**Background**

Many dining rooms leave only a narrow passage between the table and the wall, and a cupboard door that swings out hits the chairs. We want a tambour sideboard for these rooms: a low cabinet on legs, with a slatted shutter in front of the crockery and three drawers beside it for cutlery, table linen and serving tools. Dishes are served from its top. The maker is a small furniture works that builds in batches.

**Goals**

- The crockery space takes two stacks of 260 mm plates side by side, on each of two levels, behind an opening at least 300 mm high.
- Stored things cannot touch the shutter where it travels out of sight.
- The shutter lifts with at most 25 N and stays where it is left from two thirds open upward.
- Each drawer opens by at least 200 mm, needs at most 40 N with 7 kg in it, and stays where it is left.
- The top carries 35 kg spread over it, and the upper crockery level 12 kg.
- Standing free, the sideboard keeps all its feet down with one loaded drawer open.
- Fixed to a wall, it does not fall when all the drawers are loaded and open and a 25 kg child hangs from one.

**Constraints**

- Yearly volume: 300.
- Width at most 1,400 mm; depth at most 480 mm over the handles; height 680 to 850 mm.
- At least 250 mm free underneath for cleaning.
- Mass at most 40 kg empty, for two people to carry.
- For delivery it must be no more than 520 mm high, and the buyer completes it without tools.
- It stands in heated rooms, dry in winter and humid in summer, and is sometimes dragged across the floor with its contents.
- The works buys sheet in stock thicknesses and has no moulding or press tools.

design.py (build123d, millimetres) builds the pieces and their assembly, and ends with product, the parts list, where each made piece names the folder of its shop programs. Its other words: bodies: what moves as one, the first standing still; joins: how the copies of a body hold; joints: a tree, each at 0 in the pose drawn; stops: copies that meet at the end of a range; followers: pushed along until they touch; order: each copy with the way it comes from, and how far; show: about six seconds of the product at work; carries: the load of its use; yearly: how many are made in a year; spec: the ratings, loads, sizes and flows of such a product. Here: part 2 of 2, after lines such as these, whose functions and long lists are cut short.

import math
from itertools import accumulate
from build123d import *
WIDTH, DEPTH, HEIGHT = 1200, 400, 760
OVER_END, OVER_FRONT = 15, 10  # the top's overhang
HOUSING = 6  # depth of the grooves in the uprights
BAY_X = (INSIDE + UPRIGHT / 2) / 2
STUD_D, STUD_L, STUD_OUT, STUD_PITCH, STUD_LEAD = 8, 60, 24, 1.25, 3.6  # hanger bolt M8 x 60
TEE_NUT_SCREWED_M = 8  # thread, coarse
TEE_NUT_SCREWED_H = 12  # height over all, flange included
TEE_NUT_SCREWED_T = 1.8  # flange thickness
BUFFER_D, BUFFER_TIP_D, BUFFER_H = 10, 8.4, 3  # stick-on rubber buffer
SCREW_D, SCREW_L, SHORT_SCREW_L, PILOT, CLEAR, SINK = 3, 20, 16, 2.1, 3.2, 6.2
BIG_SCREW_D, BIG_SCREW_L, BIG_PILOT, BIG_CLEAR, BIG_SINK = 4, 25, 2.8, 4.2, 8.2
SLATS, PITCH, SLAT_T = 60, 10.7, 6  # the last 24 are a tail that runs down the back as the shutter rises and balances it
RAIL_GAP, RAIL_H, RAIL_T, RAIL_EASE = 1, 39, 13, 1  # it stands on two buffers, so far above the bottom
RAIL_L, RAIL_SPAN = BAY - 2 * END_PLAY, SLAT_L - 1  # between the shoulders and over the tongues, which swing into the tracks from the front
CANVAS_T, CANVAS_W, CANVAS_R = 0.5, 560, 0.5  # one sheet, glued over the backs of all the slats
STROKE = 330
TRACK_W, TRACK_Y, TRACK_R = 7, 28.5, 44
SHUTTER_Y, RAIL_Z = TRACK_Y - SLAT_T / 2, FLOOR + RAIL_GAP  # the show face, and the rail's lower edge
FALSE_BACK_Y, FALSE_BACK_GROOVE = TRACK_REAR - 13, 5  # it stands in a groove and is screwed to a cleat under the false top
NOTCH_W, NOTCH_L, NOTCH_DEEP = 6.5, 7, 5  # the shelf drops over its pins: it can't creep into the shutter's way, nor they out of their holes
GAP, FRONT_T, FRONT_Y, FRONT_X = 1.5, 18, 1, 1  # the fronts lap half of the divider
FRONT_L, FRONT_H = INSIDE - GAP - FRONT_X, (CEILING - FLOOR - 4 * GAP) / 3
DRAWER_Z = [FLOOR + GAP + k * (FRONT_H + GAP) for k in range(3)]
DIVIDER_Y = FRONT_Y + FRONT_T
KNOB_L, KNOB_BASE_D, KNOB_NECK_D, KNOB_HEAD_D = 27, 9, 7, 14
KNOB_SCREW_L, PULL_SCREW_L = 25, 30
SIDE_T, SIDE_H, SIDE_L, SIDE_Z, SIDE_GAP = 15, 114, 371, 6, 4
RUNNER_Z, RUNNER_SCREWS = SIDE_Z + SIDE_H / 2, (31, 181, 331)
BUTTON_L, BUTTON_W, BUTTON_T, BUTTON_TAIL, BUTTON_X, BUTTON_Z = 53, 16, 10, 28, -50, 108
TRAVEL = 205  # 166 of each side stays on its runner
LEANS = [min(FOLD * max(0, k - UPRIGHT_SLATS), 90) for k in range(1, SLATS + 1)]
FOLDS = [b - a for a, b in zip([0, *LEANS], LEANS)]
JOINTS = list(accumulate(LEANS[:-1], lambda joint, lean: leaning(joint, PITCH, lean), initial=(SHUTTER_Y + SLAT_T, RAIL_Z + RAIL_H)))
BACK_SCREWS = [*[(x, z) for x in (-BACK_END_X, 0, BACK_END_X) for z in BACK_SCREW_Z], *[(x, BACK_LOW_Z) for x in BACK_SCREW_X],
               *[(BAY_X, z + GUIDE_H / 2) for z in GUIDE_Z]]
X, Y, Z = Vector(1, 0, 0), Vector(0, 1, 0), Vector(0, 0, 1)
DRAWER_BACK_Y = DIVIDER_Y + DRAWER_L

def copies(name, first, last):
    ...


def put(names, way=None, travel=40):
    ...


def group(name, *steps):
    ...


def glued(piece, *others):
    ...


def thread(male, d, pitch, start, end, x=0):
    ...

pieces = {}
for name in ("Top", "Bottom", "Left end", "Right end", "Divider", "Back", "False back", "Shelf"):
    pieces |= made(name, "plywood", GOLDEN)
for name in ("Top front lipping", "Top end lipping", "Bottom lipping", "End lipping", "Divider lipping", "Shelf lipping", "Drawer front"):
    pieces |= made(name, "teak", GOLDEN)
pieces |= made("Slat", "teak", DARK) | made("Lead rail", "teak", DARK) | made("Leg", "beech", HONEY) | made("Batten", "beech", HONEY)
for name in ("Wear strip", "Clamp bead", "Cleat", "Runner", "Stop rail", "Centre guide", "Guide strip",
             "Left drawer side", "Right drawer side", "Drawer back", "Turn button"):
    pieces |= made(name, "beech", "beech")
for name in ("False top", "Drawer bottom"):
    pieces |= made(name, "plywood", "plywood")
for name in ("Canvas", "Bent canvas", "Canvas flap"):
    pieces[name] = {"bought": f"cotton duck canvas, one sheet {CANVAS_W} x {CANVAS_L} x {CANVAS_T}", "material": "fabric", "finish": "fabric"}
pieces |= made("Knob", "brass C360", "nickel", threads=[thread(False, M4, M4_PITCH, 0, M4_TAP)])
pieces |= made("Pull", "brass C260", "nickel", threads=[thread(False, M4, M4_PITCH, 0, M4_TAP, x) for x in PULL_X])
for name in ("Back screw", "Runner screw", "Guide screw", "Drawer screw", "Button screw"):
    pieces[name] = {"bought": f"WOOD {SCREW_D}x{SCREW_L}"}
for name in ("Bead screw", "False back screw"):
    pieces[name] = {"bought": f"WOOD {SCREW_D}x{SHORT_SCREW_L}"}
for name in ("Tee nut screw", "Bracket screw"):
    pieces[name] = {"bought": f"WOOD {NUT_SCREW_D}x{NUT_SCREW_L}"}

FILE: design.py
pieces |= {
    "Batten screw": {"bought": f"WOOD {BIG_SCREW_D}x{BIG_SCREW_L}"},
    "Knob screw": {"bought": f"ISO7045 M4x{KNOB_SCREW_L}"},
    "Pull screw": {"bought": f"ISO7045 M4x{PULL_SCREW_L}"},
    "Washer": {"bought": "ISO7089 M4"},
    "Buffer": {"bought": f"FOOT {BUFFER_D}x{BUFFER_H}"},
    "Wall bracket": {"bought": "anti-tip angle bracket 25 x 25 x 40 x 2, zinc steel, packed with its wall screw and plug",
                     "material": "mild steel", "finish": "zinc steel", "grams": 29},
    "Dowel": {"bought": "wood dowel 6 x 30, beech, fluted", "material": "beech", "finish": "beech", "grams": 0.56},
    "Shelf pin": {"bought": "shelf support pin 5 x 16, steel, 15 kg", "material": "mild steel", "finish": "nickel", "grams": 2.7},
    "Hanger bolt": {"bought": "hanger bolt M8 x 60, zinc steel", "material": "zinc steel", "finish": "zinc steel", "grams": 14.3,
                    "threads": [thread(True, STUD_D, STUD_PITCH, 0, STUD_OUT),
                                thread(True, STUD_D, -STUD_LEAD, 0, STUD_OUT - STUD_L)]},
    "Tee nut": {"bought": "screw-on tee nut M8 x 12, flange 30, steel", "material": "mild steel", "finish": "zinc steel", "grams": 11.4,
                "threads": [thread(False, TEE_NUT_SCREWED_M, STUD_PITCH, TEE_NUT_SCREWED_T - TEE_NUT_SCREWED_H, TEE_NUT_SCREWED_T)]},
}

DRAWERS = {1: "bottom drawer", 2: "middle drawer", 3: "top drawer"}
SLAT_NAMES = copies("Slat", 1, SLATS)
CANVAS = ["Canvas flap-1", *[f"{'Bent canvas' if fold else 'Canvas'}-{FOLDS[1:k + 1].count(fold)}" for k, fold in enumerate(FOLDS) if k]]
bodies = {"case": ["Bottom-1"],
          "lead rail": ["Lead rail-1", "Canvas flap-1", "Clamp bead-1", "Pull-1", *copies("Bead screw", 1, 4), *copies("Pull screw", 1, 2), *copies("Washer", 4, 5)]}
joins = [*glued("Top-1", "Top front lipping-1", *copies("Top end lipping", 1, 2), "Left end-1", "Divider-1", "Right end-1", *copies("Dowel", 13, 24)),
         *glued("Bottom-1", "Bottom lipping-1", *copies("Batten", 1, 2), "Left end-1", "Divider-1", "Right end-1", *copies("Dowel", 1, 12)),
         *glued("Left end-1", "End lipping-1", "False top-1", *copies("Dowel", 1, 4), *copies("Dowel", 13, 16)),
         *glued("Divider-1", "Divider lipping-1", "False top-1", *copies("Runner", 1, 3), *copies("Stop rail", 1, 3), *copies("Dowel", 9, 12), *copies("Dowel", 17, 20)),
         *glued("Right end-1", "End lipping-2", *copies("Runner", 4, 6), *copies("Stop rail", 1, 3), *copies("Dowel", 5, 8), *copies("Dowel", 21, 24)),
         *glued("Bottom-1", "Centre guide-1", *copies("Buffer", 1, 2)), *glued("Stop rail-1", "Centre guide-2"), *glued("Stop rail-2", "Centre guide-3"),
         *glued("False top-1", "Cleat-1", *copies("Buffer", 3, 4)), *glued("Shelf-1", "Shelf lipping-1"),
         *glued("Divider-1", "Wear strip-1"), *glued("Left end-1", "Wear strip-2"),
         *[["Shelf-1", pin, "rests"] for pin in copies("Shelf pin", 1, 4)]]
joints = [{"name": "shutter", "type": "slide", "on": "case", "moves": "lead rail", "at": [-BAY_X, TRACK_Y, RAIL_Z], "axis": [0, 0, 1],
           "range": [0, STROKE], "holds_by": "hand"}]
stops = [{"joint": "shutter", "at": 0, "between": ["Lead rail-1", "Buffer-1"]}, {"joint": "shutter", "at": STROKE, "between": ["Clamp bead-1", "Buffer-3"]}]
followers = []
# Both walls of both tracks guide the slats; here each one follows one wear strip, on a hinge that folds as far as the track needs
for k, (name, cloth, joint, drawn) in enumerate(zip(SLAT_NAMES, CANVAS, JOINTS, FOLDS), 1):
    bodies[f"slat {k}"] = [name, *CANVAS[k:k + 1]]
    joins += glued(name, *CANVAS[k - 1:k + 1])
    joints.append({"name": f"fold {k}", "type": "hinge", "on": f"slat {k - 1}" if k > 1 else "lead rail", "moves": f"slat {k}",
                   "at": [-BAY_X, *joint], "axis": [-1, 0, 0], "range": [-8 - drawn, 32 - drawn], "flexes": cloth})
    followers.append({"joint": f"fold {k}", "between": [name, "Wear strip-1"], "toward": 1})

drawer_steps = []

for k, name in DRAWERS.items():
    face, left, right, back, bottom = [f"{part}-{k}" for part in ("Drawer front", "Left drawer side", "Right drawer side", "Drawer back", "Drawer bottom")]
    strips, fixings = [copies(part, 2 * k - 1, 2 * k) for part in ("Guide strip", "Drawer screw")]
    bodies[name] = [face, left, right, back, bottom, f"Knob-{k}", f"Washer-{k}", f"Knob screw-{k}", *strips, *fixings, f"Button screw-{k}"]
    bodies[f"button {k}"] = [f"Turn button-{k}"]
    pivot = {"at": [BAY_X + BUTTON_X, DRAWER_BACK_Y, DRAWER_Z[k - 1] + BUTTON_Z], "axis": [0, 1, 0]}
    over_the_back = [[0, 0, SIDE_Z + SIDE_H - BUTTON_Z + BUTTON_W / 2 + 1], [0, 100, 0]]
    joins += glued(left, face, back, bottom) + glued(right, face, back, bottom) + glued(bottom, face, back, *strips)
    joints.append({"name": name, "type": "slide", "on": "case", "moves": name, "at": [BAY_X, DIVIDER_Y, DRAWER_Z[k - 1] + RUNNER_Z], "axis": [0, -1, 0], "range": [0, TRAVEL]})
    joints.append({"name": f"button {k}", "type": "hinge", "on": name, "moves": f"button {k}", **pivot, "holds_by": [f"Turn button-{k}", back]})
    stops += [{"joint": name, "at": 0, "between": [face, f"Runner-{k + 3}"]}, {"joint": name, "at": TRAVEL, "between": [f"Turn button-{k}", f"Stop rail-{k}"]}]
    # The button is screwed on at the bench, lies aside while the drawer goes in and is then turned up; here it is fitted last
    drawer_steps += [group(f"drawer {k}", put(face), put(f"Knob-{k}", -Y), put(f"Washer-{k}", Y), put(f"Knob screw-{k}", Y), put([left, right], -Z, FRONT_H),
                           put(bottom, Y, DEPTH), put(back, Z, SIDE_H), put(fixings, -Z), put(strips, -Z)),
                     put(f"@drawer {k}", -Y, DEPTH),
                     {"put": [f"Turn button-{k}"], "turn": {**pivot, "angle": 90}, "path": over_the_back},
                     {"put": [f"Button screw-{k}"], "path": [[0, -SCREW_L - 2, 0], [BUTTON_W, 0, 0], *over_the_back]}]

order = [
    put("Bottom-1"), put("Bottom lipping-1", -Y), put("Centre guide-1", Z), put("Guide screw-1", Z),
    group("left batten", put("Batten-1"), put(copies("Tee nut", 1, 2), Z), put(copies("Tee nut screw", 1, 6), Z)), put("@left batten", -Z),
    group("right batten", put("Batten-2"), put(copies("Tee nut", 3, 4), Z), put(copies("Tee nut screw", 7, 12), Z)), put("@right batten", -Z),
    put(copies("Batten screw", 1, 12), -Z),
    put(copies("Dowel", 1, 4), -X), put(copies("Dowel", 5, 8), X), put(copies("Dowel", 9, 12), Z),
    group("divider", put("Divider-1"), put("Divider lipping-1", -Y), put("Wear strip-1", -X), put(copies("Runner", 1, 3), X), put(copies("Runner screw", 1, 9), X), put(copies("Shelf pin", 1, 2), -X)),
    *[group(f"rail {k}", put(f"Stop rail-{k}"), put(f"Centre guide-{k + 1}", Z), put(f"Guide screw-{k + 1}", Z)) for k in (1, 2)],
    put("@divider", Z), put("@rail 1", X), put("@rail 2", X), put("Stop rail-3", X),
    group("right end", put("Right end-1"), put("End lipping-2", -Y), put(copies("Runner", 4, 6), -X), put(copies("Runner screw", 10, 18), -X)),
    put("@right end", X),
    group("false top", put("False top-1"), put(["Cleat-1", *copies("Buffer", 3, 4)], -Z)), put("@false top", -X),
    group("left end", put("Left end-1"), put("End lipping-1", -Y), put("Wear strip-2", X), put(copies("Shelf pin", 3, 4), X)), put("@left end", -X),
    put(copies("Dowel", 13, 24), Z),
    group("top", put("Top-1"), put("Top end lipping-1", -X), put("Top end lipping-2", X), put("Top front lipping-1", -Y)), put("@top", Z),
    put(copies("Wall bracket", 1, 2), Y), put(copies("Bracket screw", 1, 4), -Z), put(copies("Buffer", 1, 2), Z),
    # The case is now glued up. The lead rail goes in aslant from the front and is swung level into its tracks
    {"put": ["Lead rail-1"], "turn": {"at": [RAIL_SPAN / 2 - BAY_X, TRACK_Y, RAIL_Z + RAIL_H - 3], "axis": [0, 1, 0], "angle": 20},
     "path": [[-2 * HOUSING, 0, 0], [0, -60, 0]]},
    # The slats are glued on the canvas lying flat in a jig, and this curtain is fed along the tracks from the entry at the rear, flap first
    group("canvas", put(CANVAS[0]), *[put(name, X, CANVAS_W) for name in CANVAS[1:]]),  # the drawn lengths of the one sheet
    group("curtain", put("@canvas"), *[put(name, (-Y).rotate(Axis.X, -lean), 20) for name, lean in zip(SLAT_NAMES, LEANS)]),
    {"put": ["@curtain"], "in_place": "threaded"},
    put("Clamp bead-1", Y), put(copies("Bead screw", 1, 4), Y), put("Pull-1", -Y), put(copies("Washer", 4, 5), Y), put(copies("Pull screw", 1, 2), Y),
    group("shelf", put("Shelf-1"), put("Shelf lipping-1", -Y)), {"put": ["@shelf"], "path": [[0, 0, NOTCH_DEEP + 2], [0, DEPTH, 0]]},
    {"put": ["False back-1"], "path": [[0, 0, FALSE_BACK_GROOVE + 1], [0, 60, 0]]}, put(copies("False back screw", 1, 3), Y),
    *drawer_steps,
    put("Back-1", Y), put(copies("Back screw", 1, len(BACK_SCREWS)), Y),
]
for k in (1, 2, 3, 4):
    order += [group(f"leg {k}", put(f"Leg-{k}"), put(f"Hanger bolt-{k}", Z)), put(f"@leg {k}", -Z)]

product = {
    "name": "Tambour sideboard", "yearly": 300,
    "pieces": pieces, "bodies": bodies, "joins": joins, "joints": joints, "stops": stops, "followers": followers, "order": order,
    "show": [{"move": {"shutter": STROKE}, "seconds": 2},
             {"move": {"top drawer": 90, "middle drawer": 160, "bottom drawer": TRAVEL}, "seconds": 1.2},
             {"move": {"top drawer": 0, "middle drawer": 0, "bottom drawer": 0}, "seconds": 1.2},
             {"move": {"shutter": 0}, "seconds": 2}],
    "carries": [{"on": ["Top-1"], "newtons": 400}, {"on": ["Shelf-1"], "newtons": 150}, *[{"on": [name], "newtons": 80} for name in copies("Drawer bottom", 1, 3)]],
    "spec": {"size": [WIDTH + 2 * OVER_END, DEPTH + KNOB_L - FRONT_Y, HEIGHT], "grams": 34000,
             "work": [{"drive": "shutter", "by": "hand", "out": "shutter", "travel": STROKE}]},
}
